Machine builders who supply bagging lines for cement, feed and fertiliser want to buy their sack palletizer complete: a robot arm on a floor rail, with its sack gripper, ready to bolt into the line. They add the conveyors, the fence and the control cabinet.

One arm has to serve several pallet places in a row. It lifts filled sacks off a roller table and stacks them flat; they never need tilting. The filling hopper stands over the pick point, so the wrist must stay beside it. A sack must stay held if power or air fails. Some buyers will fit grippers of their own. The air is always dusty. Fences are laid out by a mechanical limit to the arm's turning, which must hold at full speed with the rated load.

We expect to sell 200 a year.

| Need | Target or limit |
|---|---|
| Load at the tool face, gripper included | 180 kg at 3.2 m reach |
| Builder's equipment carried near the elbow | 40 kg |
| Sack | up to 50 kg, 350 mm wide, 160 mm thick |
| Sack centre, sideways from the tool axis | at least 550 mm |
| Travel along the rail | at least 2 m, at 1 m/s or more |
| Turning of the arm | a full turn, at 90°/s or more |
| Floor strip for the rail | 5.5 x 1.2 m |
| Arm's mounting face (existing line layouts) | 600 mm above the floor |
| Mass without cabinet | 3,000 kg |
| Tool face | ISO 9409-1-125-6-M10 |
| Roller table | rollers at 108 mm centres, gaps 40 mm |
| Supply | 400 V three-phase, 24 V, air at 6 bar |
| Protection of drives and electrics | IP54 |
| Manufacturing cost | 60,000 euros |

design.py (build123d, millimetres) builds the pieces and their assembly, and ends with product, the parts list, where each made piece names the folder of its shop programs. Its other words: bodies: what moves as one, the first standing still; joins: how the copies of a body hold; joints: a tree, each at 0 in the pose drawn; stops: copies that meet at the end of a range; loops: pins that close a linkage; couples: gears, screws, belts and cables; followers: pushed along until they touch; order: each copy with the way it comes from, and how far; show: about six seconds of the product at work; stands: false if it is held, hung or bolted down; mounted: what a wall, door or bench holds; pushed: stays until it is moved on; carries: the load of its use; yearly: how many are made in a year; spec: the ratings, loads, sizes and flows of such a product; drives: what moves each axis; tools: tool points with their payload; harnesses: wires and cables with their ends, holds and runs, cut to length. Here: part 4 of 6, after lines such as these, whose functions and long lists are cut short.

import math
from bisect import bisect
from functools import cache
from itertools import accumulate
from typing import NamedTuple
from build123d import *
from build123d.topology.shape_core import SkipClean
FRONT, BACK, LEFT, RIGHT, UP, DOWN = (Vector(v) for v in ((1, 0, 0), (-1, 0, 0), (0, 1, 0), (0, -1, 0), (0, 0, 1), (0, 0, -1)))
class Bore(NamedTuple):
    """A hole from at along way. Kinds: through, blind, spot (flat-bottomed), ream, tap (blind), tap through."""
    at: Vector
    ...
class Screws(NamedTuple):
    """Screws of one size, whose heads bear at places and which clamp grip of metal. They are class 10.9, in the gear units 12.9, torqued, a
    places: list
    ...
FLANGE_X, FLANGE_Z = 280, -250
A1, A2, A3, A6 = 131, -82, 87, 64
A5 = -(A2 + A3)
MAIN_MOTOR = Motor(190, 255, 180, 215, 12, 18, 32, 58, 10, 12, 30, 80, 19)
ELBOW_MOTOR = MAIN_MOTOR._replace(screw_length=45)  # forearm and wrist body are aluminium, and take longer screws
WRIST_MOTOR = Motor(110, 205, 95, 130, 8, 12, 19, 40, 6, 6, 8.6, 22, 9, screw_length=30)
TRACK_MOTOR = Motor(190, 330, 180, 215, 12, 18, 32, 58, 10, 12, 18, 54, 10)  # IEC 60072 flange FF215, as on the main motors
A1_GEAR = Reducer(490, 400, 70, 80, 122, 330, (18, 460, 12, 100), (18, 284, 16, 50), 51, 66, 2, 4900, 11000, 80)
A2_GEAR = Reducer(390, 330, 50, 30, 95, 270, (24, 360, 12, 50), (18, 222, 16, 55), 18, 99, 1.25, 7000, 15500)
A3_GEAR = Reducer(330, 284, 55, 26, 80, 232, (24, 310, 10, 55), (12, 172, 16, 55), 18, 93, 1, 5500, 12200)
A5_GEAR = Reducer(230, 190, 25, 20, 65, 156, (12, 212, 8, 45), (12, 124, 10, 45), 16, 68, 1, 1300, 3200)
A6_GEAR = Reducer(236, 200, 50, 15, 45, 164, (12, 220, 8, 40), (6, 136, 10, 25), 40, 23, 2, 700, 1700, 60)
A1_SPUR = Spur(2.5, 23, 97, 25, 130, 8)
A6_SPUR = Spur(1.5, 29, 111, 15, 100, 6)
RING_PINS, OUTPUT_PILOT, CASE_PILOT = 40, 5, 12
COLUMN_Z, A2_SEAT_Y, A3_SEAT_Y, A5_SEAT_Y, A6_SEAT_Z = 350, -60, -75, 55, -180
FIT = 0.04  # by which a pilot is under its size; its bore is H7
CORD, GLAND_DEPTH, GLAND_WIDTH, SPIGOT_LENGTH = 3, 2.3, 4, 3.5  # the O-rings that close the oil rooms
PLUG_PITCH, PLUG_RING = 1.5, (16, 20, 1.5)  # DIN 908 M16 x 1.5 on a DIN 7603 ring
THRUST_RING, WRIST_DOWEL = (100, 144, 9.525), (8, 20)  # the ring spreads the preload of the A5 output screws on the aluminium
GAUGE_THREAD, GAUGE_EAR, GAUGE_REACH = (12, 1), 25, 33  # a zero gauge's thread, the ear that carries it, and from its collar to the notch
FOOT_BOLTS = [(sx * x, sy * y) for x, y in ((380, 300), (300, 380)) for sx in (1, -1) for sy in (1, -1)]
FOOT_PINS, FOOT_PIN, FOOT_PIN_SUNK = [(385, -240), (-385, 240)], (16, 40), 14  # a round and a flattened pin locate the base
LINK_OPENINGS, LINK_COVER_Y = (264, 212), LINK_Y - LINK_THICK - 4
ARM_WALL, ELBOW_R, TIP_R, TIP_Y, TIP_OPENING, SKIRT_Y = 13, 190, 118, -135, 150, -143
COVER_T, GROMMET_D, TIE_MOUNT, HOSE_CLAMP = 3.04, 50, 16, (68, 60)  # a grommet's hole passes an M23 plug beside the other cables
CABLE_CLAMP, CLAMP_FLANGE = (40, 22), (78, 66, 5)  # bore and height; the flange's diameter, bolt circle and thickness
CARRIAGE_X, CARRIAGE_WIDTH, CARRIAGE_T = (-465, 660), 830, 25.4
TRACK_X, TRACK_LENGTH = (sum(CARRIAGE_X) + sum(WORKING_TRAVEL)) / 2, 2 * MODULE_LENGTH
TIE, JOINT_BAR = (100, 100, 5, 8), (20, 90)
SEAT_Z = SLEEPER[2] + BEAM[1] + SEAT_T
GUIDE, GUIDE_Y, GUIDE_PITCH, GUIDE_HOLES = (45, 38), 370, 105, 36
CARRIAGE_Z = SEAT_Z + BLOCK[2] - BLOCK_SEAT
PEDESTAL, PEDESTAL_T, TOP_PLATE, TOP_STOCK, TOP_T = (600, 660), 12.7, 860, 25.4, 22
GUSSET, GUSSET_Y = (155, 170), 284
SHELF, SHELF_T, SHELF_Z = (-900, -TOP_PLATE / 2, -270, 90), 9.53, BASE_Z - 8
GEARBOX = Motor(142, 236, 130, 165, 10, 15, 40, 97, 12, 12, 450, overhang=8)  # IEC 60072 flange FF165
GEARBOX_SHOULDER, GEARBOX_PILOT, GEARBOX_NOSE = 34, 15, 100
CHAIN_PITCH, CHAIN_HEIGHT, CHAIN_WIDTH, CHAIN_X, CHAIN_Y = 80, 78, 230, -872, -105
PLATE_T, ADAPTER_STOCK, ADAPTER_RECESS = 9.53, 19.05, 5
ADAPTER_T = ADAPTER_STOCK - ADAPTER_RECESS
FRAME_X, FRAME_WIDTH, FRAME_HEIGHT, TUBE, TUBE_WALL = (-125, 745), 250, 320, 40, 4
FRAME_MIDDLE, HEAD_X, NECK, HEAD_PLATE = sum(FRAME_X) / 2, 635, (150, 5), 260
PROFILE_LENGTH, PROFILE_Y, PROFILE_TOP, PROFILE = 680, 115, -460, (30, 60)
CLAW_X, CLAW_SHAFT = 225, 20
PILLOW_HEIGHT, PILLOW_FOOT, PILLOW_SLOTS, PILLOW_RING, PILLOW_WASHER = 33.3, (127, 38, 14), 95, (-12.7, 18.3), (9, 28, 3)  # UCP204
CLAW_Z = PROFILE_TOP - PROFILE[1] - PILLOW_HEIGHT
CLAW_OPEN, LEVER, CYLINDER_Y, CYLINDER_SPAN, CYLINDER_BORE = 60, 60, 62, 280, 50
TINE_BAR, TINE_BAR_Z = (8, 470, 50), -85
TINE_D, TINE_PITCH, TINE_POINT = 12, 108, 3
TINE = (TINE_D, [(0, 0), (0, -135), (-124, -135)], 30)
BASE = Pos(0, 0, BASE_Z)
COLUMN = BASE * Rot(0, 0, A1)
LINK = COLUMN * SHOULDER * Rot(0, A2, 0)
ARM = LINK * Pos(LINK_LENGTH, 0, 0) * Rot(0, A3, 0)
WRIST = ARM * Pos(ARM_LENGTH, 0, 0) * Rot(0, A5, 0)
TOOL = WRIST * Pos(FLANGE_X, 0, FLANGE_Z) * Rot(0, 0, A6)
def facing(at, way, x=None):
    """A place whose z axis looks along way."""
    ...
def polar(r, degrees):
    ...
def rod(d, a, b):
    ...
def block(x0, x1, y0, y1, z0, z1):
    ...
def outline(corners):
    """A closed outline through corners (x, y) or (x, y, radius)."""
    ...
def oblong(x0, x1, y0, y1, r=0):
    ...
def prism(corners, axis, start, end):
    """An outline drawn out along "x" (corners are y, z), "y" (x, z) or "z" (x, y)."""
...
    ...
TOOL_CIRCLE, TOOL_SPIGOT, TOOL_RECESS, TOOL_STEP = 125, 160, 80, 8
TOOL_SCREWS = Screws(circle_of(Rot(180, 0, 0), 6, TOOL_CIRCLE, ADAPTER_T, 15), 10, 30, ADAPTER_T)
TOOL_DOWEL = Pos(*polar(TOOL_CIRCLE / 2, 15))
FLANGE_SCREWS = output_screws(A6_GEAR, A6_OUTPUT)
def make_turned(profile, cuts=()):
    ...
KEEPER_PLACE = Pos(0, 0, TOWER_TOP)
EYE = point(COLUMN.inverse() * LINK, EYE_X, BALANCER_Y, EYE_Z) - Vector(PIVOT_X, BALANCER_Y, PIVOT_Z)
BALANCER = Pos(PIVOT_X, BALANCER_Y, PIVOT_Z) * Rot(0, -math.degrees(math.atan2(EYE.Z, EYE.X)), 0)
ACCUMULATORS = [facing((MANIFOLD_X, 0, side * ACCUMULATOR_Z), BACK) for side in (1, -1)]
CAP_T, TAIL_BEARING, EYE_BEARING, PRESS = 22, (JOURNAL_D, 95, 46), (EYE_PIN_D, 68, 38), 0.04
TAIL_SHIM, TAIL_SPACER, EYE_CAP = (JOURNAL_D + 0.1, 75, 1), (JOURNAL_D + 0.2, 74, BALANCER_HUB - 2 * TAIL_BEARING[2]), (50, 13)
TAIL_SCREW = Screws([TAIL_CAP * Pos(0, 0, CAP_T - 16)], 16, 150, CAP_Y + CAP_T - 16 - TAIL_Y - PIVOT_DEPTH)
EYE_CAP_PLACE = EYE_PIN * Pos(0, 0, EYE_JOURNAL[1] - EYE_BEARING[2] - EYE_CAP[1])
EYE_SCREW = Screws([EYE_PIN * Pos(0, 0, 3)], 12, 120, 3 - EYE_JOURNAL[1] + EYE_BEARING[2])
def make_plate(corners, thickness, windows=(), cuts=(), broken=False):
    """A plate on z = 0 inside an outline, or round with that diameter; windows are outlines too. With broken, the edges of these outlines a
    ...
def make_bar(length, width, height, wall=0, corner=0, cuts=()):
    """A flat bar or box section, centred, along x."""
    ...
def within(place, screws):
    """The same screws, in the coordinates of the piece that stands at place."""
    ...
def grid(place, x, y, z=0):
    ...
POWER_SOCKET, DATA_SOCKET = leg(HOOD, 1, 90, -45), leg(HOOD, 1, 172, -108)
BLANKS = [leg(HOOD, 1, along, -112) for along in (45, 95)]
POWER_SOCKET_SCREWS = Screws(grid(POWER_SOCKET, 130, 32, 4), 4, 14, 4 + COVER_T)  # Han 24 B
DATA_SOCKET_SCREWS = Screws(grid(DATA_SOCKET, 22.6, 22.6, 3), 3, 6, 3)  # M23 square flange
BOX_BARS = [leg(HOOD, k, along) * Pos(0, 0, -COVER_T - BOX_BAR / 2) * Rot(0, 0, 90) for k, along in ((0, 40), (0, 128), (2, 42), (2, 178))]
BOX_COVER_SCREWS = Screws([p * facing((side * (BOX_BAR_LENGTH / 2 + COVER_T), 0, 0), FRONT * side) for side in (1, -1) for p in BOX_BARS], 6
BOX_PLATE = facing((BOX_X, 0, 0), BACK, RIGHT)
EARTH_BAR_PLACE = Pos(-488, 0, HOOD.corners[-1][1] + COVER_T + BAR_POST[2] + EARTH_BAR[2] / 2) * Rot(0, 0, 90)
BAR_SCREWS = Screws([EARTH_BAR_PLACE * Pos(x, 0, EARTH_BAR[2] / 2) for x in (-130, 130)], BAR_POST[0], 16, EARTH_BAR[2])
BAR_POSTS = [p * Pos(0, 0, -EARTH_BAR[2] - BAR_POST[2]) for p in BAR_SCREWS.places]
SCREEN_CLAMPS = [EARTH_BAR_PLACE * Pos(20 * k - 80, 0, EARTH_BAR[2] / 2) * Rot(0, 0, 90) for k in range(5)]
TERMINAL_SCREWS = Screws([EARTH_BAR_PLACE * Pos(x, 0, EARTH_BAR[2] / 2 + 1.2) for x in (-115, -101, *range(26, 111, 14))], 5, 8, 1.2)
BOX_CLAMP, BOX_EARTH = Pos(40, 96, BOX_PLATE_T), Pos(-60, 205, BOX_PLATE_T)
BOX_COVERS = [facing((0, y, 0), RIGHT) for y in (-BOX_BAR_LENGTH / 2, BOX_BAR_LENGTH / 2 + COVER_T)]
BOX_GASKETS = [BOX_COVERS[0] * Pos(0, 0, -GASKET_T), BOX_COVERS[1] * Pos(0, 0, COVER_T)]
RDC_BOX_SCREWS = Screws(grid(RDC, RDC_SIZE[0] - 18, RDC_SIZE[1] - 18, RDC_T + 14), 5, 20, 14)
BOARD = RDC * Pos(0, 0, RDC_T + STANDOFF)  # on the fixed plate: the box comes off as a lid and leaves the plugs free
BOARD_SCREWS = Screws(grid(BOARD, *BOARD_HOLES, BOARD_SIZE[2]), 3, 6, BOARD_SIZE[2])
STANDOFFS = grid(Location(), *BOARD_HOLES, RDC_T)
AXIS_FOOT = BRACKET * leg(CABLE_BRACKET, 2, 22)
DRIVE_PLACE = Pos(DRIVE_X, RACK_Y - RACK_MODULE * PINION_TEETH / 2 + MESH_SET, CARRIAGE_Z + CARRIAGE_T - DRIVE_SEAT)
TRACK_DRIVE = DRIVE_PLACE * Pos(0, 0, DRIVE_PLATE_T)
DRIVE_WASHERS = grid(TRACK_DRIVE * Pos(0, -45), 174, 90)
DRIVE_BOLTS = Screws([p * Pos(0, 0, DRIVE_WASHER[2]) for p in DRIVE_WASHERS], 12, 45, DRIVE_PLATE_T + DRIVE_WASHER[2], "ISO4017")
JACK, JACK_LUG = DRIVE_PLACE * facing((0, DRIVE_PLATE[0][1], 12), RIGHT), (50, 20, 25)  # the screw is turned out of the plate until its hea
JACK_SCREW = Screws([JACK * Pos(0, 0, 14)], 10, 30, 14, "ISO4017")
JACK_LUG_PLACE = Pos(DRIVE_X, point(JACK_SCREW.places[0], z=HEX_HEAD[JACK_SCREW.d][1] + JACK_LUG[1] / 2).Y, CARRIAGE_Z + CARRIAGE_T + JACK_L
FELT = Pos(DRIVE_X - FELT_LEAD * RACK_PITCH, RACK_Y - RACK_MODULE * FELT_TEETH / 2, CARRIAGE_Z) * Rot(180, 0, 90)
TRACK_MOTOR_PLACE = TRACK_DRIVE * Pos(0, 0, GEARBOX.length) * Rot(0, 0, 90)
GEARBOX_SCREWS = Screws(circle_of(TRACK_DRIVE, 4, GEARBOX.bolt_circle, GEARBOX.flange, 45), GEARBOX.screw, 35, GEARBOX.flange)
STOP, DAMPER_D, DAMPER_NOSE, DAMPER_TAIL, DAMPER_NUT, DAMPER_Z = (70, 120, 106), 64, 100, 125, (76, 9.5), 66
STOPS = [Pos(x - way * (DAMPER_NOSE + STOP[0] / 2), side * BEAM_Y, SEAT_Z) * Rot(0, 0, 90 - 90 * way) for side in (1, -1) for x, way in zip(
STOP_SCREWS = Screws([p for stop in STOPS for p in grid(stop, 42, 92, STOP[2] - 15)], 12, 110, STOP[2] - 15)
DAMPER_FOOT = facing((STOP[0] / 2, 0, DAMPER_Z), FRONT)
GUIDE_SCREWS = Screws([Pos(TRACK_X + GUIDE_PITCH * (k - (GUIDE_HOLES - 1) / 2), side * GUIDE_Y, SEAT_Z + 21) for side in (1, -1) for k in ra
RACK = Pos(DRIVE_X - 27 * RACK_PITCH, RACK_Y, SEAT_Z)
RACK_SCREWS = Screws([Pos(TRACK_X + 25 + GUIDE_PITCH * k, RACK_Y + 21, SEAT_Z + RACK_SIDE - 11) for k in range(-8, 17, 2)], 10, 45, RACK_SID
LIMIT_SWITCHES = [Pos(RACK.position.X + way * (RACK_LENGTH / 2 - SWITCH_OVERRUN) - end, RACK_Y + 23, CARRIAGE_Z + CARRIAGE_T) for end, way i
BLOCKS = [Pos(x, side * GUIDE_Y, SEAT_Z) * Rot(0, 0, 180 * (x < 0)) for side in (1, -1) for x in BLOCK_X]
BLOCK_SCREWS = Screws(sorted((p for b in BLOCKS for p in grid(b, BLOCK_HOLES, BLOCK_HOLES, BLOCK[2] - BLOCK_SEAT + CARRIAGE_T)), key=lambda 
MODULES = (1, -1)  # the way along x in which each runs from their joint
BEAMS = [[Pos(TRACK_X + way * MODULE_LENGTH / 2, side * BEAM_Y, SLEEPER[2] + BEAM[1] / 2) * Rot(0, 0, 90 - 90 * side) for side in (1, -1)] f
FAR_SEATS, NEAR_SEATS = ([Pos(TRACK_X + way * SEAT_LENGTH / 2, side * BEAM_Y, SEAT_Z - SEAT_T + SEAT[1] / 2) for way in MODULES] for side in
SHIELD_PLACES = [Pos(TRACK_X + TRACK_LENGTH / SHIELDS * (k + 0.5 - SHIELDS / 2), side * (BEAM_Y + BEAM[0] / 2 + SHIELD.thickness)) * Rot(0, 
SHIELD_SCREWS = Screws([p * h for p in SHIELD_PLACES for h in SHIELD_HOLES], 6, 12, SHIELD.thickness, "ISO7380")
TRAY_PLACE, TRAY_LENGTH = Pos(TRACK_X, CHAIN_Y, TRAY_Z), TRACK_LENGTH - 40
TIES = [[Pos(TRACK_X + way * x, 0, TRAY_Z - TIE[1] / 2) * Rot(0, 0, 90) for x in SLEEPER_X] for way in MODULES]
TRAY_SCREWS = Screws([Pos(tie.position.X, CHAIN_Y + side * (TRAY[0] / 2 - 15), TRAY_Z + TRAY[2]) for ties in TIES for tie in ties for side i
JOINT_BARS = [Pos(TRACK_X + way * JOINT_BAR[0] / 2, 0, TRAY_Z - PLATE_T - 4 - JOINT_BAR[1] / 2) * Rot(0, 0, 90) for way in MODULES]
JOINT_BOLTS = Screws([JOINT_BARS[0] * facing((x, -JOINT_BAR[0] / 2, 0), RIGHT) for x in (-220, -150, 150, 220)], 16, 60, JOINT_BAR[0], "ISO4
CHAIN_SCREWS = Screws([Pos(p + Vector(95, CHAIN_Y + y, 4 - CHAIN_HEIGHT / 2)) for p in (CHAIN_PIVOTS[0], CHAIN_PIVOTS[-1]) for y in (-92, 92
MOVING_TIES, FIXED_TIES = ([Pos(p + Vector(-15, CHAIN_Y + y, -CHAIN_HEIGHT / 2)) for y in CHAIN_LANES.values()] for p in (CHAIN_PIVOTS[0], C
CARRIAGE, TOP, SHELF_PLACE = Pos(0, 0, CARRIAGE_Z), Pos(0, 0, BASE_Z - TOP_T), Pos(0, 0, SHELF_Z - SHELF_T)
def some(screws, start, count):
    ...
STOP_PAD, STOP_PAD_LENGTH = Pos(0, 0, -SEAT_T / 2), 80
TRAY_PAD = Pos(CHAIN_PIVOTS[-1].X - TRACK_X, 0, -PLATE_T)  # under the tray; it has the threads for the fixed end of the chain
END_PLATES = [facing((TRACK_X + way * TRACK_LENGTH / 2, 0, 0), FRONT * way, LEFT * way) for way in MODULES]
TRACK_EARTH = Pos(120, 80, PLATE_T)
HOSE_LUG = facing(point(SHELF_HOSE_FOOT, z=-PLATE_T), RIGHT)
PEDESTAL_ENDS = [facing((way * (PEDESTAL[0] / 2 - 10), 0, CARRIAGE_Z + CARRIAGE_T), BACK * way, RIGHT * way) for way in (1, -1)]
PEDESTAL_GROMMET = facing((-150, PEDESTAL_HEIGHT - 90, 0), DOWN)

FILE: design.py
GEARBOX_THREADS = tapped(motor_screws(TRACK_MOTOR, Pos(0, 0, GEARBOX.length)))


def make_gearbox_case():
    pilot, half = (GEARBOX.spigot - FIT) / 2, TRACK_MOTOR.side / 2
    with BuildPart() as case:
        add(prism(oblong(-GEARBOX.side / 2, GEARBOX.side / 2, -GEARBOX.side / 2, GEARBOX.side / 2, 14), "z", 0, GEARBOX.flange))
        add(turned([(0, -32), (GEARBOX_NOSE / 2, -32, 2), (GEARBOX_NOSE / 2, -GEARBOX_PILOT), (pilot - 1, -GEARBOX_PILOT), (pilot, 1 - GEARBOX_PILOT), (pilot, 0),
                    (62, 0), (62, 50), (70, 56), (70, 150), (64, 156), (64, 205), (0, 205)]))
        add(prism(oblong(-half, half, -half, half, 20), "z", GEARBOX.length - 34, GEARBOX.length))
        take(turned([(0, -33), (27.53, -33), (27.53, 60), (56, 60), (56, 140), (25.03, 140), (25.03, GEARBOX.length - 5), (TRACK_MOTOR.spigot / 2, GEARBOX.length - 5), (TRACK_MOTOR.spigot / 2, 240), (0, 240)]))
        take(cutters(clear(within(TRACK_DRIVE, GEARBOX_SCREWS)) + GEARBOX_THREADS))
    return case.part


def make_gearbox_output():
    with BuildPart() as output:
        add([turned([(0, -GEARBOX_SHOULDER), (27.5, -GEARBOX_SHOULDER), (27.5, 60.1), (55, 60.1), (55, 139.9), (30, 139.9), (30, 131), (10.05, 131), (10.05, 90), (0, 90)]), keyed_shaft(GEARBOX, GEARBOX_SHOULDER)])
    return output.part


def make_gearbox_input():
    top = GEARBOX.length - SHAFT_SHOULDER
    with BuildPart() as sun:
        add(turned([(0, 90.1), (10, 90.1), (10, 132), (29, 132), (29, 139.9), (25, 139.9), (25, top), (0, top)]))
        take([rod(TRACK_MOTOR.shaft, (0, 0, top - TRACK_MOTOR.shaft_length), (0, 0, top)), keyway(TRACK_MOTOR, top - TRACK_MOTOR.shaft_length, top)])
    return sun.part


# ---------------------------------------------------------------- Gripper

FRAME_Y, FRAME_LENGTH = (FRAME_WIDTH - TUBE) / 2, FRAME_X[1] - FRAME_X[0]
FRAME_ENDS, FRAME_LEVELS = (FRAME_X[0] + TUBE / 2, FRAME_X[1] - TUBE / 2), (-TUBE / 2, TUBE / 2 - FRAME_HEIGHT)
INSIDE = FRAME_WIDTH / 2 - TUBE
ADAPTER, VALVE_PLATE, DECK, HEAD = Pos(0, 0, -ADAPTER_T), Pos(480, 0, -PLATE_T), Pos(HEAD_X, 0, -FRAME_HEIGHT - PLATE_T), Pos(HEAD_X, 0, PROFILE_TOP)
NECK_LENGTH = -FRAME_HEIGHT - PROFILE_TOP - 2 * PLATE_T
VALVES = VALVE_PLATE * Pos(0, 0, PLATE_T)
VALVE_SCREWS = Screws([VALVES * Pos(x, 0, 20) for x in (-70, 70)], 6, 30, 20)
PAD_CYLINDER = Pos(HEAD_X, 0, -FRAME_HEIGHT) * Rot(0, 0, 180)
PAD_STROKE, PAD_OUT, PAD_ROD, PAD = 200, 85, 215, (240, 320, 45)  # lowered, the pad is under the open tines; lifted, it leaves 187 for the sack over the shut ones
PAD_RANGE, PAD_PLACE = (-PAD_OUT, PAD_STROKE - PAD_OUT), PAD_CYLINDER * Pos(0, 0, -PAD_OUT - PAD_ROD)
PAD_GUIDE_X, PAD_GUIDE_Y, PAD_GUIDE, PAD_BUSH = -70, 148, (20, 320), (32, 80, 54, 8, 43)  # two rods in LMF20L ball bushes take the pad's side loads
PAD_GUIDES = [Rot(0, 0, turn) * Pos(PAD_GUIDE_X, PAD_GUIDE_Y) for turn in (0, 180)]
PAD_BUSHES = [HEAD * p * Pos(0, 0, PLATE_T) for p in PAD_GUIDES]
BUSH_SCREWS = Screws([p for bush in PAD_BUSHES for p in circle_of(bush, 4, PAD_BUSH[4], PAD_BUSH[3], 45)], 5, 16, PAD_BUSH[3])
PAD_BODY = 121 + PAD_STROKE  # ISO 15552, bore 63
PAD_CYLINDER_SCREWS = Screws(grid(DECK * Rot(180, 0, 0), 56.5, 56.5), 8, 25, PLATE_T)
HEAD_SCREWS = Screws(grid(HEAD, 210, 2 * PROFILE_Y, PLATE_T), 8, 18, PLATE_T)
CLAWS = [Pos(HEAD_X, 0, CLAW_Z) * Rot(0, 0, turn) * Pos(CLAW_X, 0, 0) for turn in (0, 180)]
PILLOWS = [c * Pos(0, side * PROFILE_Y, PILLOW_HEIGHT) * Rot(180, 0, 90 - 90 * side) for c in CLAWS for side in (1, -1)]
PILLOW_WASHERS = [p * Pos(side * (PILLOW_SLOTS / 2 + 2), 0, PILLOW_FOOT[2]) for p in PILLOWS for side in (1, -1)]
PILLOW_SCREWS = Screws([p * Pos(0, 0, PILLOW_WASHER[2]) for p in PILLOW_WASHERS], 8, 25, PILLOW_FOOT[2] + PILLOW_WASHER[2])
EJECTOR = facing((HEAD_X + 60, PROFILE_Y + PROFILE[0] / 2, PROFILE_TOP - PROFILE[0] / 2), LEFT, BACK)
EJECTOR_SCREWS = Screws([EJECTOR * Pos(x, 0, 8) for x in (-68, 68)], 8, 16, 8)
SLOT_NUTS = [p * Pos(0, 0, -s.grip) for s in (HEAD_SCREWS, PILLOW_SCREWS, EJECTOR_SCREWS) for p in s.places]
LEVER_TIP = polar(LEVER, 90 - CLAW_OPEN / 2)
ROD_ENDS = [c * Pos(LEVER_TIP[0], CYLINDER_Y, LEVER_TIP[1]) for c in CLAWS]
CYLINDERS = [p * Pos(-CYLINDER_SPAN, 0, 0) for p in ROD_ENDS]
CLEVIS_PIN = facing((0, -10, 0), RIGHT)
FRAME_HOSE_FOOT = facing((358, INSIDE, -TUBE / 2), RIGHT, (-1, 0, -2))
POST_CABLE_FOOT = facing((FRAME_ENDS[0], INSIDE, -250), RIGHT, BACK)
RAIL_CABLE_FOOT = facing((FRAME_HOSE_FOOT.position.X, INSIDE, FRAME_LEVELS[1]), RIGHT, FRONT)
ADAPTER_CUTS = [Bore(Vector(), UP, A6_GEAR.hollow, ADAPTER_STOCK), piloted(Pos(0, 0, ADAPTER_STOCK), TOOL_SPIGOT, A6_GEAR.hollow, ADAPTER_RECESS), *clear(within(ADAPTER, TOOL_SCREWS)),
                sunk(TOOL_DOWEL, 10, 7, "ream", ADAPTER_T)]  # the dowel's hole is blind, so that it can't drop out
VALVE_PLATE_CUTS = tapped(within(VALVE_PLATE, VALVE_SCREWS), PLATE_T)
HEAD_PLATE_THREADS = tapped(within(HEAD, BUSH_SCREWS), PLATE_T)
POST_CUTS = [Bore(Vector(-POST_CABLE_FOOT.position.Z - FRAME_HEIGHT / 2, -TUBE / 2, 0), LEFT, 4, TUBE_WALL, "tap through")]
RAIL_CUTS = [Bore(Vector(FRAME_HOSE_FOOT.position.X - FRAME_MIDDLE, -TUBE / 2, 0), LEFT, 4, TUBE_WALL, "tap through")]
LUG_CUTS, LEVER_CUTS = [Bore(Vector(), UP, 10, PLATE_T, "ream")], [Bore(Vector(), UP, CLAW_SHAFT + 0.2, PLATE_T), Bore(Vector(*LEVER_TIP), UP, 10, PLATE_T, "ream")]


def make_tube_cap():
    inside = TUBE - 2 * TUBE_WALL
    with BuildPart() as cap:
        with BuildSketch():
            RectangleRounded(TUBE, TUBE, 3)
        extrude(amount=2)
        for side, top, deep in ((inside - 1, 0, 12), (inside + 0.6, -4, 1.5), (inside + 0.6, -8, 1.5)):  # the shank and its two ribs
            with BuildSketch(Plane.XY.offset(top)):
                RectangleRounded(side, side, 4)
                RectangleRounded(inside - 6, inside - 6, 2, mode=Mode.SUBTRACT)
            extrude(amount=-deep)
    return cap.part


def make_frame_rail():
    return make_bar(FRAME_LENGTH, TUBE, TUBE, TUBE_WALL, cuts=RAIL_CUTS)


def make_frame_post():
    return make_bar(FRAME_HEIGHT - 2 * TUBE, TUBE, TUBE, TUBE_WALL, cuts=POST_CUTS)


def make_frame_rung():
    return make_bar(2 * INSIDE, TUBE, TUBE, TUBE_WALL)


def make_frame_stay():
    return make_bar(FRAME_HEIGHT - 2 * TUBE, TUBE / 2, TUBE / 2, TUBE_WALL / 2)


def make_adapter_plate(cuts=ADAPTER_CUTS):
    return make_plate(oblong(FRAME_X[0] + TUBE, 130, -INSIDE, INSIDE), ADAPTER_STOCK, cuts=cuts)


def make_valve_plate():
    return make_plate(oblong(-90, 90, -INSIDE, INSIDE), PLATE_T, cuts=VALVE_PLATE_CUTS)


def make_deck_plate():
    return make_plate(oblong(-95, 95, 8 - FRAME_WIDTH / 2, FRAME_WIDTH / 2 - 8, 6), PLATE_T, cuts=[Bore(Vector(), UP, 46, PLATE_T), *clear(within(DECK, PAD_CYLINDER_SCREWS))])


def make_neck():
    return make_ring(NECK[0] - 2 * NECK[1], NECK[0], NECK_LENGTH)


def make_head_plate(broken=True):
    half, ear = HEAD_PLATE / 2, PAD_BUSH[2] / 2 + 3
    side = [(half, half, 8), (PAD_GUIDE_X + ear, half, 8), (PAD_GUIDE_X + ear, PAD_GUIDE_Y + ear, 15), (PAD_GUIDE_X - ear, PAD_GUIDE_Y + ear, 15), (PAD_GUIDE_X - ear, half, 8), (-half, half, 8)]
    holes = [Bore(Vector(), UP, 104, PLATE_T), *(Bore(p.position, UP, PAD_BUSH[0] + 1, PLATE_T) for p in PAD_GUIDES), *clear(within(HEAD, HEAD_SCREWS))]
    return make_plate(side + [(-x, -y, r) for x, y, r in side], PLATE_T, cuts=holes + HEAD_PLATE_THREADS, broken=broken)


def make_cylinder_lug():
    high = PROFILE_TOP - CLAW_Z - LEVER_TIP[1]
    return make_plate([(-13, -13, 10), (13, -13, 10), (13, high), (-30, high)], PLATE_T, cuts=LUG_CUTS)


def profile_section():
    """Outline and bores of the 30 x 60 slot 8 profile."""
    a, b = PROFILE[0] / 2, PROFILE[1] / 2
    slot = [(-4.1, 0), (-4.1, 2.2), (-8.2, 2.2), (-8.2, 5), (-4.2, 9), (4.2, 9), (8.2, 5), (8.2, 2.2), (4.1, 2.2), (4.1, 0)]
    half = [*((u, v - b) for u, v in slot), (a, -b), *((a - v, u + z) for z in (-a, a) for u, v in slot), (a, b)]
    return half + [(-y, -z) for y, z in half], [[(y, z + dz) for y, z in (polar(3.4, 45 * k) for k in range(8))] for dz in (-a, a)] + [[(-12, -4), (0, -7), (12, -4), (12, 4), (0, 7), (-12, 4)]]


def make_head_profile():
    corners, bores = profile_section()
    with BuildPart() as profile:
        with BuildSketch(Plane.YZ):
            add(outline(corners))
            add([outline(b) for b in bores], mode=Mode.SUBTRACT)
        extrude(amount=PROFILE_LENGTH / 2, both=True)
    return profile.part


def make_slot_nut():
    with BuildPart() as nut:
        add(prism([(-7.9, -2.2), (-7.9, -4.9), (-4.6, -8.2), (4.6, -8.2), (7.9, -4.9), (7.9, -2.2)], "x", -10, 10))
        take(rod(8, (0, 0, 0), (0, 0, -10)))
    return nut.part


def make_pillow_block():
    length, width, foot = PILLOW_FOOT
    with BuildPart() as pillow:
        with BuildSketch():
            RectangleRounded(length, width, 11)
            with GridLocations(PILLOW_SLOTS, 0, 2, 1):
                SlotOverall(18, 13, mode=Mode.SUBTRACT)
        extrude(amount=foot)
        add(prism([(-35, 7), (35, 7), (30, 65, 31), (-30, 65, 31)], "y", -13, 13))
        add(rod(28, *((0, y, PILLOW_HEIGHT) for y in PILLOW_RING)))
        take(rod(CLAW_SHAFT + 0.1, (0, -30, PILLOW_HEIGHT), (0, 30, PILLOW_HEIGHT)))
    return pillow.part


CLAW_SHAFT_LENGTH = 2 * PROFILE_Y + 36


def make_claw_shaft():
    return make_ring(0, CLAW_SHAFT, CLAW_SHAFT_LENGTH)

def make_claw_arm():
    return make_plate([(-18, 18, 17.5), (-18, TINE_BAR_Z - 40, 5), (0, TINE_BAR_Z - 40), (0, TINE_BAR_Z), (18, TINE_BAR_Z, 5), (18, 18, 17.5)], PLATE_T, cuts=LEVER_CUTS[:1])


def make_claw_lever():
    turn = Rot(0, 0, -CLAW_OPEN / 2)
    return make_plate([(*tuple(point(turn, x, y))[:2], r) for x, y, r in ((-23, -21, 18), (23, -21, 18), (12, LEVER + 13, 12), (-12, LEVER + 13, 12))], PLATE_T, cuts=LEVER_CUTS)


def make_tine_bar():
    return make_bar(TINE_BAR[1], TINE_BAR[0], TINE_BAR[2])


def make_tine():
    d, corners, radius = TINE
    with BuildPart() as tine:
        with BuildLine(Plane.XZ):
            FilletPolyline(*corners, radius=radius)
        with BuildSketch():
            Circle(d / 2)
        sweep()
        chamfer(tine.faces().filter_by(GeomType.PLANE).edges(), TINE_POINT)
    return tine.part


def clevis(way):
    """A fork about the origin, open away from way along x, for an ISO 7379 shoulder screw."""
    fork = prism(oblong(-12 * way, 34 * way, -12, 12, 6), "y", -10, 19)
    return fork - [block(-28, 28, -5, 5, -20, 20), rod(10, (0, -10, 0), (0, 6, 0)), rod(8, (0, 0, 0), (0, 19, 0))]


CLEVIS_THREAD = [Bore(Vector(0, 6, 0), LEFT, 8, 13, "tap through")]
CYLINDER_BODY = (33, 78 + LEVER)  # ISO 21287, bore 50
CYLINDER_ROOM = (CYLINDER_BODY[0] + 12, CYLINDER_BODY[1] - 12)
CLAW_PORTS = [Pos(x, -41.5, z) for x, z in zip(CYLINDER_ROOM, (-16, 16))]
BANJO_THREADS = [Bore(point(p, y=9), LEFT, 10, 7, "tap through", 1) for p in CLAW_PORTS]
CLAW_SENSOR = [Pos(x, -35.5, 0) for x in CYLINDER_ROOM]


def make_claw_cylinder():
    rear, front = CYLINDER_ROOM
    with BuildPart() as body:
        add([clevis(1), prism(oblong(-32.5, 32.5, -32.5, 32.5, 7), "x", *CYLINDER_BODY)])
        add(block(rear, front, -38.5, -32, -3, 3))  # position sensor
        take([rod(CYLINDER_BORE, (rear, 0, 0), (front, 0, 0)), rod(16.1, (rear, 0, 0), (CYLINDER_SPAN, 0, 0))])
        take([*cutters(BANJO_THREADS), *(rod(5, b.at, b.at + b.way * 20) for b in BANJO_THREADS)])
    return body.part


def make_lock_valve():
    """It sits on both ports of a claw's cylinder. Air leaves one side only while the other is fed, so that a claw stays shut when the supply fails or is dumped."""
    rear, front = CYLINDER_ROOM
    with BuildPart() as valve:
        add([p * block(-7, 7, -7, 9, -7, 7) for p in CLAW_PORTS])  # banjo heads with throttles
        add([facing(b.at, b.way) * ring(5, b.d, 0, b.depth - 1) for b in BANJO_THREADS])
        add(prism([(rear - 7, -10), (rear + 7, -10), (rear + 7, -6), (front + 7, -6), (front + 7, 10), (front - 7, 10), (front - 7, 6), (rear - 7, 6)], "y", -48.5, -39))
    return valve.part


def make_claw_rod():
    rear, front = (x - CYLINDER_SPAN for x in CYLINDER_ROOM)
    with BuildPart() as piston:
        add([clevis(-1), rod(16, (front - 1, 0, 0), (-30, 0, 0)), rod(CYLINDER_BORE - 0.1, (rear + LEVER + 0.2, 0, 0), (front - 0.1, 0, 0))])
    return piston.part


def make_shoulder_screw():
    with BuildPart() as screw:
        add(turned([(0, -29), (4, -29), (4, -16), (4.98, -16), (4.98, 0), (8, 0), (8, 7), (0, 7)]))
        with BuildSketch(Plane.XY.offset(7)):
            RegularPolygon(2.5, 6, major_radius=False)
        extrude(amount=-4, mode=Mode.SUBTRACT)
    return screw.part


PAD_PORTS = [facing((52, 0, z), FRONT) for z in (20, PAD_BODY - 20)]
PAD_SENSOR = facing((50, 20, PAD_BODY / 2), FRONT)
PAD_CYLINDER_THREADS = [Bore(p.position, UP, 8, 18, "tap through") for p in grid(Location(), 56.5, 56.5)]


def make_pad_cylinder():
    with BuildPart() as body:
        add([prism(oblong(-36, 36, -36, 36, 12), "z", 0, PAD_BODY), *(prism(oblong(-37.5, 37.5, -37.5, 37.5, 7), "z", z, z + 40) for z in (0, PAD_BODY - 40)), rod(45, (0, 0, -27), (0, 0, 0))])
        add([rod(14, p.position, point(p, z=-16)) for p in PAD_PORTS])  # push-in fittings with throttles
        add([block(35, 42, 17, 23, 45, PAD_BODY - 45), rod(8, PAD_SENSOR.position, point(PAD_SENSOR, z=-15))])  # position sensor
        take([rod(63, (0, 0, 40), (0, 0, PAD_BODY - 40)), rod(20.1, (0, 0, -30), (0, 0, 50)), *cutters(PAD_CYLINDER_THREADS)])
    return body.part


def make_pad_rod():
    return make_turned([(0, -PAD_ROD - 24), (8, -PAD_ROD - 24), (8, 12 - PAD_ROD), (10, 12 - PAD_ROD), (10, 40 + PAD_STROKE), (31.45, 40 + PAD_STROKE), (31.45, PAD_BODY - 40), (0, PAD_BODY - 40)])


def make_pad_guide():
    r, length = PAD_GUIDE[0] / 2 - 0.02, PAD_GUIDE[1]
    with BuildPart() as shaft:
        add(turned([(0, -15), (5, -15), (5, 0), (r - 1, 0), (r, 1), (r, length - 1), (r - 1, length), (0, length)]))
        with BuildSketch(Plane.XY.offset(length)):
            RegularPolygon(4, 6, major_radius=False)
        extrude(amount=-8, mode=Mode.SUBTRACT)
    return shaft.part


def make_pad_bush():
    d, length, flange, thick, _ = PAD_BUSH
    r, foot = PAD_GUIDE[0] / 2, thick - length
    return make_turned([(r, foot), (d / 2 - 1, foot), (d / 2, foot + 1), (d / 2, 0), (flange / 2, 0), (flange / 2, thick), (r, thick)], clear(within(PAD_BUSHES[0], some(BUSH_SCREWS, 0, 4))))


SUCTION_PORT = facing((PAD[0] / 2 + 12, -150, -20), FRONT)
PAD_THREADS = [Bore(Vector(), DOWN, 16, 26, "tap through", 1.5), *(sunk(p, 10, 18, "tap through", -10) for p in PAD_GUIDES)]


def make_suction_pad():
    length, width, height = PAD
    with BuildPart() as pad:
        add([prism(oblong(-length / 2, length / 2, -width / 2, width / 2, 20), "z", -height + 15, -10), prism(oblong(10 - length / 2, length / 2 - 10, 10 - width / 2, width / 2 - 10, 40), "z", -height - 10, -height + 15)])
        add([rod(50, (0, 0, -10), (0, 0, 0)), rod(18, SUCTION_PORT.position, point(SUCTION_PORT, z=-28))])
        take([prism(oblong(40 - length / 2, length / 2 - 40, 40 - width / 2, width / 2 - 40, 20), "z", -height - 10, -height + 10), *cutters(PAD_THREADS)])
    return pad.part


EJECTOR_PORTS = [facing((x, 152, 25), LEFT) for x in (30, -20, 5)]  # vacuum, drive air, blow-off
VALVE_PORTS = [facing((x, -57, 10), RIGHT) for x in range(-54, 73, 18)]
VALVE_INLETS = [facing((68, y, 32), UP) for y in (-28, 28)]
VACUUM_SWITCH = facing((-42, 148, 25), LEFT)
VALVE_INPUTS = [facing((-68, y, 46), UP) for y in (34, 18, -18, -34)]


def make_ejector():
    with BuildPart() as ejector:
        add([rod(8, VACUUM_SWITCH.position, point(VACUUM_SWITCH, z=-10)), *(rod(18, p.position, point(p, z=-14)) for p in EJECTOR_PORTS)])
        add([prism(oblong(-55, 55, -64, 140, 4), "z", 0, 50), prism(oblong(-80, 80, -13, 13, 4), "z", 0, 8)])
        take([*(block(x - 2, x + 2, -64, 140, 47, 50) for x in (-22, 22)), *cutters(clear(within(EJECTOR, EJECTOR_SCREWS)))])
    return ejector.part


def make_valve_block():
    with BuildPart() as valves:
        add(prism(oblong(-80, 80, -45, 45, 4), "z", 0, 20))
        add([rod(14, p.position, point(p, z=-14)) for p in VALVE_PORTS + VALVE_INLETS])
        add([prism(oblong(-78, -58, -42, 42, 3), "z", 20, 38), *(rod(8, p.position, point(p, z=-10)) for p in VALVE_INPUTS)])  # input module
        add(turned([(0, -2), (5, -2), (5, 6), (9, 6), (9, 18, 2), (0, 18)], facing((80, -28, 10), FRONT)))  # knob of the dump valve
        for x in range(-44, 45, 22):
            add([block(x - 10, x + 10, -40, 20, 20, 62), prism(oblong(x - 9, x + 9, 20, 52, 3), "z", 24, 84)])  # valve and coil
        take(cutters(spotted(within(VALVES, VALVE_SCREWS), 12, 20) + clear(within(VALVES, VALVE_SCREWS))))
    return valves.part


# ---------------------------------------------------------------- Where the pieces stand, in the order in which they go together

FRAMES = {"track": Location(), "carriage": Location(), "base": BASE, "column": COLUMN, "link arm": LINK, "forearm": ARM, "wrist": WRIST, "tool": TOOL}
HERE = Location()
COPIES = {}  # copy: body, place
SCREWS = {}  # piece: its screws
SOCKETS = {}  # axis: the power socket and the resolver socket of its motor
SOCKET_TILT = {"Track": -45, "A1": -90, "A2": -60, "A3": 60, "A5": 80, "A6": -90}
GEARING = {"A1": (A1_GEAR, 1, A1), "A2": (A2_GEAR, -1, A2), "A3": (A3_GEAR, 1, A3), "A5": (A5_GEAR, 1, A5), "A6": (A6_GEAR, -1, A6)}  # unit; 1 if the axis turns its carrier forward in its case; angle


def named(piece):
    return [c for c in COPIES if c.rsplit("-", 1)[0] == piece]


def stand(piece, link, places=HERE, body=None):
    """Sets copies of a piece in the frame of a link and gives their names. They move with the link unless they have a body of their own."""
    before = len(named(piece))
    for k, place in enumerate(places if isinstance(places, list) else [places], before + 1):
        COPIES[f"{piece}-{k}"] = body or {"base": "carriage"}.get(link, link), FRAMES[link] * place
    return named(piece)[before:]


def put(names, travel=100, way=UP):
    """Steps in which each copy comes from way, in its own frame."""
    steps = {}
    for name in names:
        steps.setdefault(tuple(numbers(heading(COPIES[name][1], way))), []).append(name)
    return [{"put": same, "from": list(side), "travel": travel} for side, same in steps.items()]


def bring(names, link, *moves):
    """One step for a unit or a group: its moves, from its place outward, in the frame of a link."""
    return [{"put": names, "path": [numbers(heading(FRAMES[link], move)) for move in moves]}]


def group(name, steps, link, *moves):
    return [{"group": name, "steps": steps}, *bring(["@" + name], link, *moves)]


def slip_in(names, travel, aside):
    """Steps for copies with little room above: each leaves along its axis, then by aside(its place)."""
    return [{"put": [name], "path": [numbers(heading(COPIES[name][1]) * travel), numbers(aside(COPIES[name][1].position))]} for name in names]


def screw_in(piece, link, screws, body=None, aside=None, past=2):
    SCREWS[piece] = screws
    names = stand(piece, link, screws.places, body)
    return slip_in(names, screws.length + past, aside) if aside else put(names, screws.length + past)


def away_from(centre, distance):
    return lambda p: Vector(p.X - centre.position.X, p.Y - centre.position.Y).normalized() * distance


def sideways(p):
    return LEFT * math.copysign(300, p.Y)


def welds(piece, other, pairs=None):
    """Seams between copies of two pieces: the numbered pairs, or each with each."""
    pairs = pairs or [(i + 1, k + 1) for i in range(len(named(piece))) for k in range(len(named(other)))]
    return [[f"{piece}-{i}", f"{other}-{k}", "weld"] for i, k in pairs]


def pinion_steps(axis, motor, link, place, body):
    end = place * Pos(0, 0, -motor.shaft_length - motor.overhang) * Rot(180, 0, 0)
    screw = Screws([end * Pos(0, 0, END_WASHER)], motor.end_screw, {12: 35, 6: 25}[motor.end_screw], END_WASHER)
    return [*put(stand(f"{axis} pinion", link, place, body), 70, DOWN), *put(stand(f"{axis} pinion washer", link, end, body), 10), *screw_in(f"{axis} pinion screw", link, screw, body)]


def motor_steps(axis, kind, motor, link, place, turning, pinion=False):
    """A motor with its sockets. Its shaft carries a pinion or goes into the sun of the gear unit; turning is a place whose x axis its key lies on."""
    turning = facing(place.position, heading(place), heading(turning, FRONT))
    parts = [c for part in ("housing", "stator", "brake", "resolver") for c in stand(f"{kind} motor {part}", link, place)]
    parts += stand(f"{kind} motor bearing", link, [place * Pos(0, 0, z) for z in (4, MOTOR_REAR_BEARING * motor.length)]) + stand(f"{kind} motor rotor", link, turning, f"{axis} rotor")
    SOCKETS[axis] = stand(f"{kind} motor socket", link, [place * p for p in motor_sockets(motor, SOCKET_TILT[axis])])
    steps = [{"put": parts + SOCKETS[axis]}, *(pinion_steps(axis, motor, link, turning, f"{axis} rotor") if pinion else [])]
    seal = [] if motor is TRACK_MOTOR else put(stand(f"{kind} motor O-ring", link, place * Pos(0, 0, -SPIGOT_LENGTH - GLAND_DEPTH / 2)), 420)
    screw = {ELBOW_MOTOR: "Elbow motor screw", WRIST_MOTOR: "Wrist motor screw"}.get(motor, "Motor screw")
    return [*seal, *group(f"{axis} motor", steps, link, heading(place) * 420), *screw_in(screw, link, motor_screws(motor, place))]


def sun_turn(axis):
    gear, way, angle = GEARING[axis]
    return way * angle * gear.ratio % 360


def gear_steps(axis, link, place, output, spur=None, wheel=None):
    gear, way, angle = GEARING[axis]
    body, carrier, crank = f"{axis} sun" if spur else f"{axis} rotor", place * Rot(0, 0, way * angle), Rot(0, 0, -RING_PINS * way * angle)
    parts = stand(f"{axis} gear case", link, place) + stand(f"{axis} gear carrier", link, carrier, output) + stand(f"{axis} gear sun", link, place * Rot(0, 0, sun_turn(axis)), body)
    parts += stand(f"{axis} main bearing", link, [place * Pos(0, 0, gear.z(share)) for share in BEARINGS]) + stand(f"{axis} gear seal", link, place * Pos(0, 0, gear.z(1)))
    parts += stand(f"{axis} gear O-ring", link, place * Pos(0, 0, -CASE_PILOT / 2))
    for k in range(3):
        parts += stand(f"{axis} crankshaft", link, carrier * Pos(*polar(gear.crank_r, 120 * k)) * crank, f"{axis} crank {k + 1}")
    for k, side in enumerate((1, -1)):
        parts += stand(f"{axis} cycloid disc", link, carrier * Pos(point(crank, side * throw(gear), 0, gear.z(DISCS[k]))) * Rot(0, 0, 180 * k), f"{axis} disc {k + 1}")
    if spur:
        wheel = wheel * Rot(0, 0, -sun_turn(axis))
        steps = [{"put": parts}, *put(stand(f"{axis} wheel", link, wheel, body)), *screw_in(f"{axis} wheel screw", link, within(wheel.inverse(), wheel_screws(spur)), body)]
    return [*(group(f"{axis} gear", steps, link, heading(place) * 400) if spur else bring(parts, link, heading(place) * 300)), *screw_in(f"{axis} case screw", link, case_screws(gear, place))]


def direct_drive(axis, kind, motor, link, place, unit):
    return motor_steps(axis, kind, motor, link, place, unit * Rot(0, 0, sun_turn(axis)))


def spur_drive(axis, kind, motor, link, place, spur, toward):
    return motor_steps(axis, kind, motor, link, place, Rot(0, 0, toward + sun_turn(axis) * spur.wheel / spur.pinion), True)


def plug_steps(link, plugs, travel):
    places = [place for place, *_ in plugs]
    return [*put(stand("Plug ring", link, places), travel), *put(stand("Oil plug", link, [p * Pos(0, 0, PLUG_RING[2]) for p in places]), travel)]


def earth_screw(link, place, aside=None):
    """Its head leaves room for the ring terminal."""
    return screw_in("Earth screw", link, Screws([place * Pos(0, 0, 1.5)], 8, 12, 1.5), aside=aside)


def gauge_step(axis, link):
    return slip_in(stand("Gauge cartridge", link, GAUGES[axis]), GAUGE_REACH, lambda p: heading(FRAMES[link] * GAUGES[axis], FRONT) * 300)


def clamp_steps(insert, link, place, length=10, aside=None):
    """A split clamp closes round the laid harness, and is screwed to the wall that this passes."""
    parts = [stand(insert, link, place), stand("Cable clamp", link, place)]
    return [*(step for part in parts for step in (slip_in(part, 30, aside) if aside else put(part, 30))),
            *screw_in("Clamp screw" if length == 10 else "Long clamp screw", link, clamp_screws(place, length), aside=aside, past=CABLE_CLAMP[1])]


def module_steps(k):
    stops = [p * STOP_PAD for p in STOPS if (p.position.X - TRACK_X) * MODULES[k] > 0]
    return [
        *put(stand("Sleeper", "track", [Pos(tie.position.X, 0) for tie in TIES[k]])), *put(stand("Beam", "track", BEAMS[k])),
        *put(stand("Tie", "track", TIES[k]) + stand("Joint bar", "track", JOINT_BARS[k]), 250),
        *put(stand("Far seat", "track", FAR_SEATS[k]) + stand("Near seat", "track", NEAR_SEATS[k]) + stand("Stop pad", "track", stops), 150), *put(stand("End plate", "track", END_PLATES[k]))]


def module_welds(k):
    own = lambda piece: named(piece)[k * len(named(piece)) // 2:(k + 1) * len(named(piece)) // 2]
    across = [[copy, beam, "weld"] for piece in ("Sleeper", "Tie", "Joint bar", "End plate") for copy in own(piece) for beam in own("Beam")]
    return across + [[copy, beam, "weld"] for pair in (own("Far seat") + own("Near seat"), own("Stop pad")) for copy, beam in zip(pair, own("Beam"))]


def track_steps():
    tray = [*put(stand("Chain tray", "track", TRAY_PLACE)), *put(stand("Tray pad", "track", TRAY_PLACE * TRAY_PAD), 30, DOWN)]
    stops = [[*put(stand("End stop", "track", p)), *put(stand("Track damper", "track", p * DAMPER_FOOT), DAMPER_TAIL + 5),
              *put(stand("Damper nut", "track", p * DAMPER_FOOT * Pos(0, 0, -STOP[0]) * Rot(180, 0, 0)), 60)] for p in STOPS]
    return [
        *module_steps(0), *group("second module", module_steps(1), "track", BACK * 200), *screw_in("Joint bolt", "track", JOINT_BOLTS),
        *put(stand("Joint nut", "track", [p * Pos(0, 0, -2 * JOINT_BAR[0]) * Rot(180, 0, 0) for p in JOINT_BOLTS.places]), 30),
        *group("tray", tray, "track", UP * 150), *screw_in("Tray screw", "track", TRAY_SCREWS), *put(stand("Tie mount", "track", FIXED_TIES)), *earth_screw("track", END_PLATES[0] * TRACK_EARTH),
        *put(stand("Guide", "track", [Pos(TRACK_X, side * GUIDE_Y, SEAT_Z) for side in (1, -1)])), *screw_in("Guide screw", "track", GUIDE_SCREWS),
        *bring(stand("Guide block", "carriage", BLOCKS[::2]), "track", BACK * 1800, UP * 100), *bring(stand("Guide block", "carriage", BLOCKS[1::2]), "track", FRONT * 1200, UP * 100),
        *put(stand("Rack", "track", RACK)), *screw_in("Rack screw", "track", RACK_SCREWS),
        *(step for k, stop in enumerate(stops, 1) for step in group(f"end stop {k}", stop, "track", UP * 150)), *screw_in("Stop screw", "track", STOP_SCREWS),
        *put(stand("Drag chain", "carriage", Pos(0, CHAIN_Y)), 250), *screw_in("Chain screw", "track", some(CHAIN_SCREWS, 2, 2))]


def carriage_steps():
    z = CARRIAGE_Z + CARRIAGE_T
    weldment = [
        *put(stand("Carriage plate", "carriage", CARRIAGE)),
        *put(stand("Pedestal end", "carriage", PEDESTAL_ENDS), 50, LEFT),
        *put(stand("Pedestal side", "carriage", [facing((0, side * (PEDESTAL[1] / 2 - PEDESTAL_T), z), LEFT * side, BACK * side) for side in (1, -1)]), 300, LEFT),
        *put(stand("Pedestal gusset", "carriage", [facing((way * (PEDESTAL[0] / 2 - 10), side * GUSSET_Y + way * PEDESTAL_T / 2, z), RIGHT * way, FRONT * way) for way in (1, -1) for side in (1, -1)]), 300, LEFT),
        *put(stand("Pedestal top", "carriage", TOP)),
        *put(stand("Shelf gusset", "carriage", [facing((0, y, 0), RIGHT) for y in (SHELF[2] + 20 + PLATE_T, SHELF[3] - 20)]), 200, BACK),
        *put(stand("Chain shelf", "carriage", SHELF_PLACE)), *put(stand("Hose lug", "carriage", HOSE_LUG), 50, LEFT), *put(stand("Jack lug", "carriage", JACK_LUG_PLACE))]
    gearbox = stand("Gearbox case", "carriage", TRACK_DRIVE) + stand("Gearbox output", "carriage", TRACK_DRIVE, "Track pinion") + stand("Gearbox input", "carriage", TRACK_DRIVE, "Track rotor")
    felt = stand("Felt axle", "carriage", FELT) + stand("Felt pinion", "carriage", FELT, "felt pinion")
    jack = [*screw_in("Jack screw", "carriage", JACK_SCREW), *put(stand("Jack nut", "carriage", JACK), 30, DOWN)]
    slide = [*put(stand("Drive plate", "carriage", DRIVE_PLACE)), *group("jack screw", jack, "carriage", RIGHT * 40)]
    return [
        *group("carriage", weldment, "carriage", FRONT * 200, UP * 400), *screw_in("Block screw", "carriage", BLOCK_SCREWS, aside=sideways), *screw_in("Chain screw", "carriage", some(CHAIN_SCREWS, 0, 2)),
        *put(stand("Tie mount", "carriage", MOVING_TIES)), *put(stand("Small grommet", "carriage", [p * PEDESTAL_GROMMET for p in PEDESTAL_ENDS]), 30),
        *bring(felt, "carriage", DOWN * 14, RIGHT * 80, FRONT * 400), *slip_in(stand("Lubricator", "carriage", Pos(FELT.position + UP * CARRIAGE_T)), 14, lambda p: RIGHT * 200 + FRONT * 300),
        *group("drive plate", slide, "carriage", UP * 10, FRONT * 20, UP * 400), *put(stand("Drive washer", "carriage", DRIVE_WASHERS), 10), *screw_in("Drive bolt", "carriage", DRIVE_BOLTS),
        *group("gearbox", [{"put": gearbox}, *pinion_steps("Track", GEARBOX, "carriage", TRACK_DRIVE, "Track pinion")], "carriage", UP * 400), *screw_in("Gearbox screw", "carriage", GEARBOX_SCREWS, aside=away_from(TRACK_DRIVE, 120)),
        *motor_steps("Track", "Track", TRACK_MOTOR, "carriage", TRACK_MOTOR_PLACE, TRACK_DRIVE),
        *slip_in(stand("Limit switch", "carriage", LIMIT_SWITCHES), 60, sideways),
        *(step for piece, (x, y) in zip(("Foot pin", "Flattened pin"), FOOT_PINS) for step in put(stand(piece, "base", facing((x, y, -FOOT_PIN_SUNK), UP, (x, y, 0))), 30)),
        *put(stand("Track cover", "track", SHIELD_PLACES), 200, FRONT), *screw_in("Track cover screw", "track", SHIELD_SCREWS)]


def column_steps():
    slot = Pos(SLOT.at)
    slider = [*put(stand("Trailing stop", "base", slot, "trailing stop")), *put(stand("Crash buffer", "base", [slot * p for p in SLIDER_BUFFERS], "trailing stop"), 30)]
    base = [*put(stand("Base", "base")), *group("trailing stop", slider, "base", UP * 100), *put(stand("Stop keeper", "base", KEEPER_PLACE)), *screw_in("Keeper screw", "base", KEEPER_SCREWS)]
    bracket = [*put(stand("Cable bracket", "column", BRACKET)), *put(stand("Axis clamp", "column", AXIS_FOOT), 30), *put(stand("Clamp nut", "column", AXIS_FOOT * Pos(0, 0, -COVER_T) * Rot(180, 0, 0)), 30)]
    return [
        *put(stand("Column", "column")), *gauge_step("A1", "column"), *gauge_step("A2", "column"), *put(stand("Shoulder buffer", "column", A2_BUFFERS), 15),
        *put(stand("A1 tube seal", "column", A1_SEAL * Pos(0, 0, -1)), 400), *plug_steps("column", COLUMN_PLUGS, 400),
        *group("cable bracket", bracket, "column", Vector(-60, 0, 450)), *screw_in("Bracket screw", "column", BRACKET_SCREWS, aside=lambda p: UP * 450),
        *gear_steps("A1", "column", A1_UNIT, "carriage", A1_SPUR, Pos(0, 0, COLUMN_Z + A1_WHEEL_Z)),
        *put(stand("Drain ring", "column", A1_UNIT * A1_DRAIN), 60), *put(stand("Drain plug", "column", A1_UNIT * A1_DRAIN * Pos(0, 0, DRAIN_RING[2])), 60),
        *group("base", base, "base", DOWN * 200), *screw_in("A1 output screw", "base", output_screws(A1_GEAR, A1_UNIT)),
        *spur_drive("A1", "Main", MAIN_MOTOR, "column", A1_DRIVE, A1_SPUR, 0),
        *gear_steps("A2", "column", A2_UNIT, "link arm"),
        *direct_drive("A2", "Main", MAIN_MOTOR, "column", A2_DRIVE, A2_UNIT)]

def arm_steps():
    forearm = [
        *put(stand("Forearm", "forearm")), *gauge_step("A3", "forearm"), *gear_steps("A3", "forearm", A3_UNIT, "link arm"), *plug_steps("forearm", ARM_PLUGS, 30),
        *put(stand("Buffer", "forearm", A3_BUFFERS) + stand("Wrist buffer", "forearm", A5_BUFFERS), 20),
        *put(stand("Wrist dowel", "forearm", A5_OUTPUT * WRIST_DOWEL_PLACE * Pos(0, 0, -WRIST_DOWEL[1] / 2)), 30, DOWN),
        *direct_drive("A3", "Main", ELBOW_MOTOR, "forearm", A3_DRIVE, A3_UNIT)]
    wrist = [
        *put(stand("Wrist body", "wrist")), *put(stand("A6 tube seal", "wrist", A6_SEAL * Pos(0, 0, -1)), 200), *plug_steps("wrist", WRIST_PLUGS, 200),
        *gauge_step("A5", "wrist"), *gauge_step("A6", "wrist"), *gear_steps("A5", "wrist", A5_UNIT, "forearm"),
        *gear_steps("A6", "wrist", A6_UNIT, "tool", A6_SPUR, Pos(FLANGE_X, 0, A6_SEAT_Z + A6_WHEEL_Z) * Rot(0, 0, 180)),
        *put(stand("Tool flange", "tool"), 100, DOWN), *screw_in("A6 output screw", "tool", FLANGE_SCREWS), *put(stand("Tool dowel", "tool", TOOL_DOWEL * Pos(0, 0, -6)), 30, DOWN),
        *bring(stand("Swivel rotor", "wrist", SWIVEL * Rot(0, 0, A6), "tool") + stand("Swivel head", "wrist", SWIVEL), "wrist", UP * 300), *put(stand("Shoulder screw", "wrist", SWIVEL * SWIVEL_ARM * Pos(0, 0, 16)), 200),
        *direct_drive("A5", "Wrist", WRIST_MOTOR, "wrist", A5_DRIVE, A5_UNIT), *spur_drive("A6", "Wrist", WRIST_MOTOR, "wrist", A6_DRIVE, A6_SPUR, 180)]
    balancer = stand("Balancer barrel", "column", BALANCER, "balancer") + stand("Accumulator", "column", [BALANCER * p for p in ACCUMULATORS], "balancer")
    balancer += stand("Balancer rod", "column", BALANCER * Pos(EYE.length, 0, 0), "balancer rod")
    tails = [BALANCER * facing(side * TAIL_SPACER[2] / 2, side) for side in (LEFT, RIGHT)]
    first, second = (stand("Tail bearing", "column", p, "balancer") + stand("Tail inner ring", "column", p) for p in tails)
    spacer = stand("Tail spacer", "column", BALANCER * facing(LEFT * TAIL_SPACER[2] / 2, RIGHT))
    eye = BALANCER * facing((EYE.length, -EYE_BEARING[2] / 2, 0), LEFT)
    bearings = [first, spacer, second, stand("Eye bearing", "column", eye, "balancer rod") + stand("Eye inner ring", "column", eye, "link arm")]
    return [
        *put(stand("Link arm", "link arm"), 300, RIGHT), *screw_in("A2 output screw", "link arm", output_screws(A2_GEAR, A2_OUTPUT)),
        *group("forearm", forearm, "forearm", LEFT * 400), *screw_in("A3 output screw", "link arm", output_screws(A3_GEAR, A3_OUTPUT)),
        *group("wrist", wrist, "wrist", LEFT * 400), *put(stand("Thrust ring", "forearm", THRUST_RING_PLACE), 150), *screw_in("A5 output screw", "forearm", output_screws(A5_GEAR, A5_OUTPUT)),
        *group("counterbalance", [{"put": balancer}, *(step for names in bearings for step in put(names, 80))], "column", heading(BALANCER, BACK) * 120, RIGHT * 400),
        *bring(stand("Tail shim", "column", TAIL_PIN), "column", UP * 200), *put(stand("Tail pin", "column", TAIL_PIN), 220), *put(stand("Tail cap", "column", TAIL_CAP), 200), *screw_in("Tail screw", "column", TAIL_SCREW),
        *put(stand("Eye pin", "link arm", EYE_PIN), 150), *screw_in("Eye pin screw", "link arm", EYE_PIN_SCREWS),
        *bring(stand("Eye cap", "link arm", EYE_CAP_PLACE), "column", LEFT * 3.5, Vector(-20, 0, 70), Vector(-100, 0, 200)), *screw_in("Eye screw", "link arm", EYE_SCREW)]


def closing_steps():
    """Boxes, clamps and covers. The harness is laid while the base is still open from below, and the coil tray then shuts it in."""
    hood = [*put(stand("Box plate", "base", BOX_PLATE)), *put(stand("Box hood", "base"), 50, BACK), *put(stand("Box bar", "base", BOX_BARS), 320, FRONT), *earth_screw("base", BOX_PLATE * BOX_EARTH, lambda p: LEFT * 300),
            *slip_in(stand("Bar post", "base", BAR_POSTS), 10, sideways)]
    bar = [*put(stand("Earth bar", "base", EARTH_BAR_PLACE)), *put(stand("Screen clamp", "base", SCREEN_CLAMPS), 20), *screw_in("Terminal screw", "base", TERMINAL_SCREWS)]
    steps = [
        *group("connector box", hood, "base", BACK * 20, UP * 20, RIGHT * 700), *screw_in("Box screw", "base", BOX_SCREWS),
        *put(stand("Power socket", "base", POWER_SOCKET) + stand("Data socket", "base", DATA_SOCKET) + stand("Blanking plug", "base", BLANKS), 30),
        *screw_in("Socket screw", "base", POWER_SOCKET_SCREWS), *screw_in("Data socket screw", "base", DATA_SOCKET_SCREWS),
        *slip_in(stand("Socket nut", "base", [p * Pos(0, 0, -POWER_SOCKET_SCREWS.grip) * Rot(180, 0, 0) for p in POWER_SOCKET_SCREWS.places]), 14, lambda p: RIGHT * 300),
        *put(stand("Power plug", "base", POWER_SOCKET), 40), *earth_screw("base", BASE_EARTH), *earth_screw("column", COLUMN_EARTH), *earth_screw("link arm", LINK_EARTH),
        *put(stand("Resolver plate", "column", RDC), 60), *screw_in("Resolver plate screw", "column", RDC_PLATE_SCREWS), *put(stand("Cable boot", "column", RDC), 60),
        *put(stand("Standoff", "column", [RDC * p for p in STANDOFFS]), 20), *put(stand("Resolver board", "column", BOARD), 40), *screw_in("Board screw", "column", BOARD_SCREWS),
        *clamp_steps("Base insert", "base", BOX_PLATE * BOX_CLAMP, aside=lambda p: Vector(0, -300, 60)), *group("earth bar", bar, "base", UP * 5, RIGHT * 400), *screw_in("Bar screw", "base", BAR_SCREWS, aside=sideways),
        *slip_in(stand("Column clamp", "column", COLUMN_CABLE_FEET) + stand("Wrist clamp", "wrist", WRIST_CABLE_FOOT), 20, lambda p: heading(COLUMN, RIGHT) * 300),
        *put(stand("Coil tray", "base", COIL_TRAY_PLACE)), *screw_in("Coil tray screw", "base", COIL_TRAY_SCREWS),
        *clamp_steps("Arm insert", "forearm", ARM_GLAND, 16), *clamp_steps("Outlet insert", "forearm", ARM_OUTLET, 16)]
    for piece, link, place, opening in (("Shoulder cover", "link arm", SHOULDER_COVER, LINK_OPENINGS[0]), ("Elbow cover", "link arm", ELBOW_COVER, LINK_OPENINGS[1]), ("Tip cover", "forearm", TIP_COVER, TIP_OPENING)):
        steps += [*put(stand(piece, link, [place, place * Rot(0, 0, 180)]), 60, (0, 0.8, 0.6)), *screw_in("Cover screw", link, cover_screws(place, opening)),
                  *clamp_steps("Arm insert" if link == "link arm" else "Wrist insert", link, place * Pos(0, 0, COVER_T))]
    steps += [*put(stand("Resolver box", "column", RDC), 60), *screw_in("Resolver box screw", "column", RDC_BOX_SCREWS),
              *put(stand("Boot guard", "column", BOOT_GUARD), 60), *screw_in("Boot guard screw", "column", BOOT_GUARD_SCREWS),
              *put(stand("Core plug", "link arm", CORE_HOLE) + stand("Screw cap", "column", TAIL_CAP * Pos(0, 0, CAP_T)), 30)]
    for gasket, cover, way in zip(BOX_GASKETS, BOX_COVERS, (UP, DOWN)):
        steps += [*put(stand("Box gasket", "base", gasket), 50, way), *put(stand("Box cover", "base", cover), 50, way)]
    return steps + screw_in("Box cover screw", "base", BOX_COVER_SCREWS)


def robot_steps():
    """The robot is built and wired on a stand, and then set on the pedestal. Its bolts come from below."""
    bolts = FOOT_SCREWS._replace(places=[facing((x, y, -TOP_T), DOWN) for x, y in FOOT_BOLTS])
    return [*group("robot", [*column_steps(), *arm_steps(), *closing_steps()], "base", UP * 400), *screw_in("Foot bolt", "base", bolts, aside=sideways),
            *slip_in(stand("Foot washer", "base", FOOT_SCREWS.places), 40, sideways), *slip_in(stand("Foot nut", "base", [p * Pos(0, 0, 4) for p in FOOT_SCREWS.places]), 40, sideways)]


def dress_steps():
    return [*bring(stand("Hose bracket", "wrist", HOSE_BRACKET), "wrist", RIGHT * 200), *screw_in("Hose bracket screw", "wrist", HOSE_BRACKET_SCREWS),
            *(step for link, feet in HOSE_FEET.items() for step in put(stand("Hose clamp", link, feet), 30)),
            *slip_in(stand("Small tie mount", "tool", [FRAME_HOSE_FOOT, RAIL_CABLE_FOOT]), 30, lambda p: UP * 400),
            *slip_in(stand("Small tie mount", "tool", POST_CABLE_FOOT), 20, lambda p: heading(TOOL, BACK) * 100)]
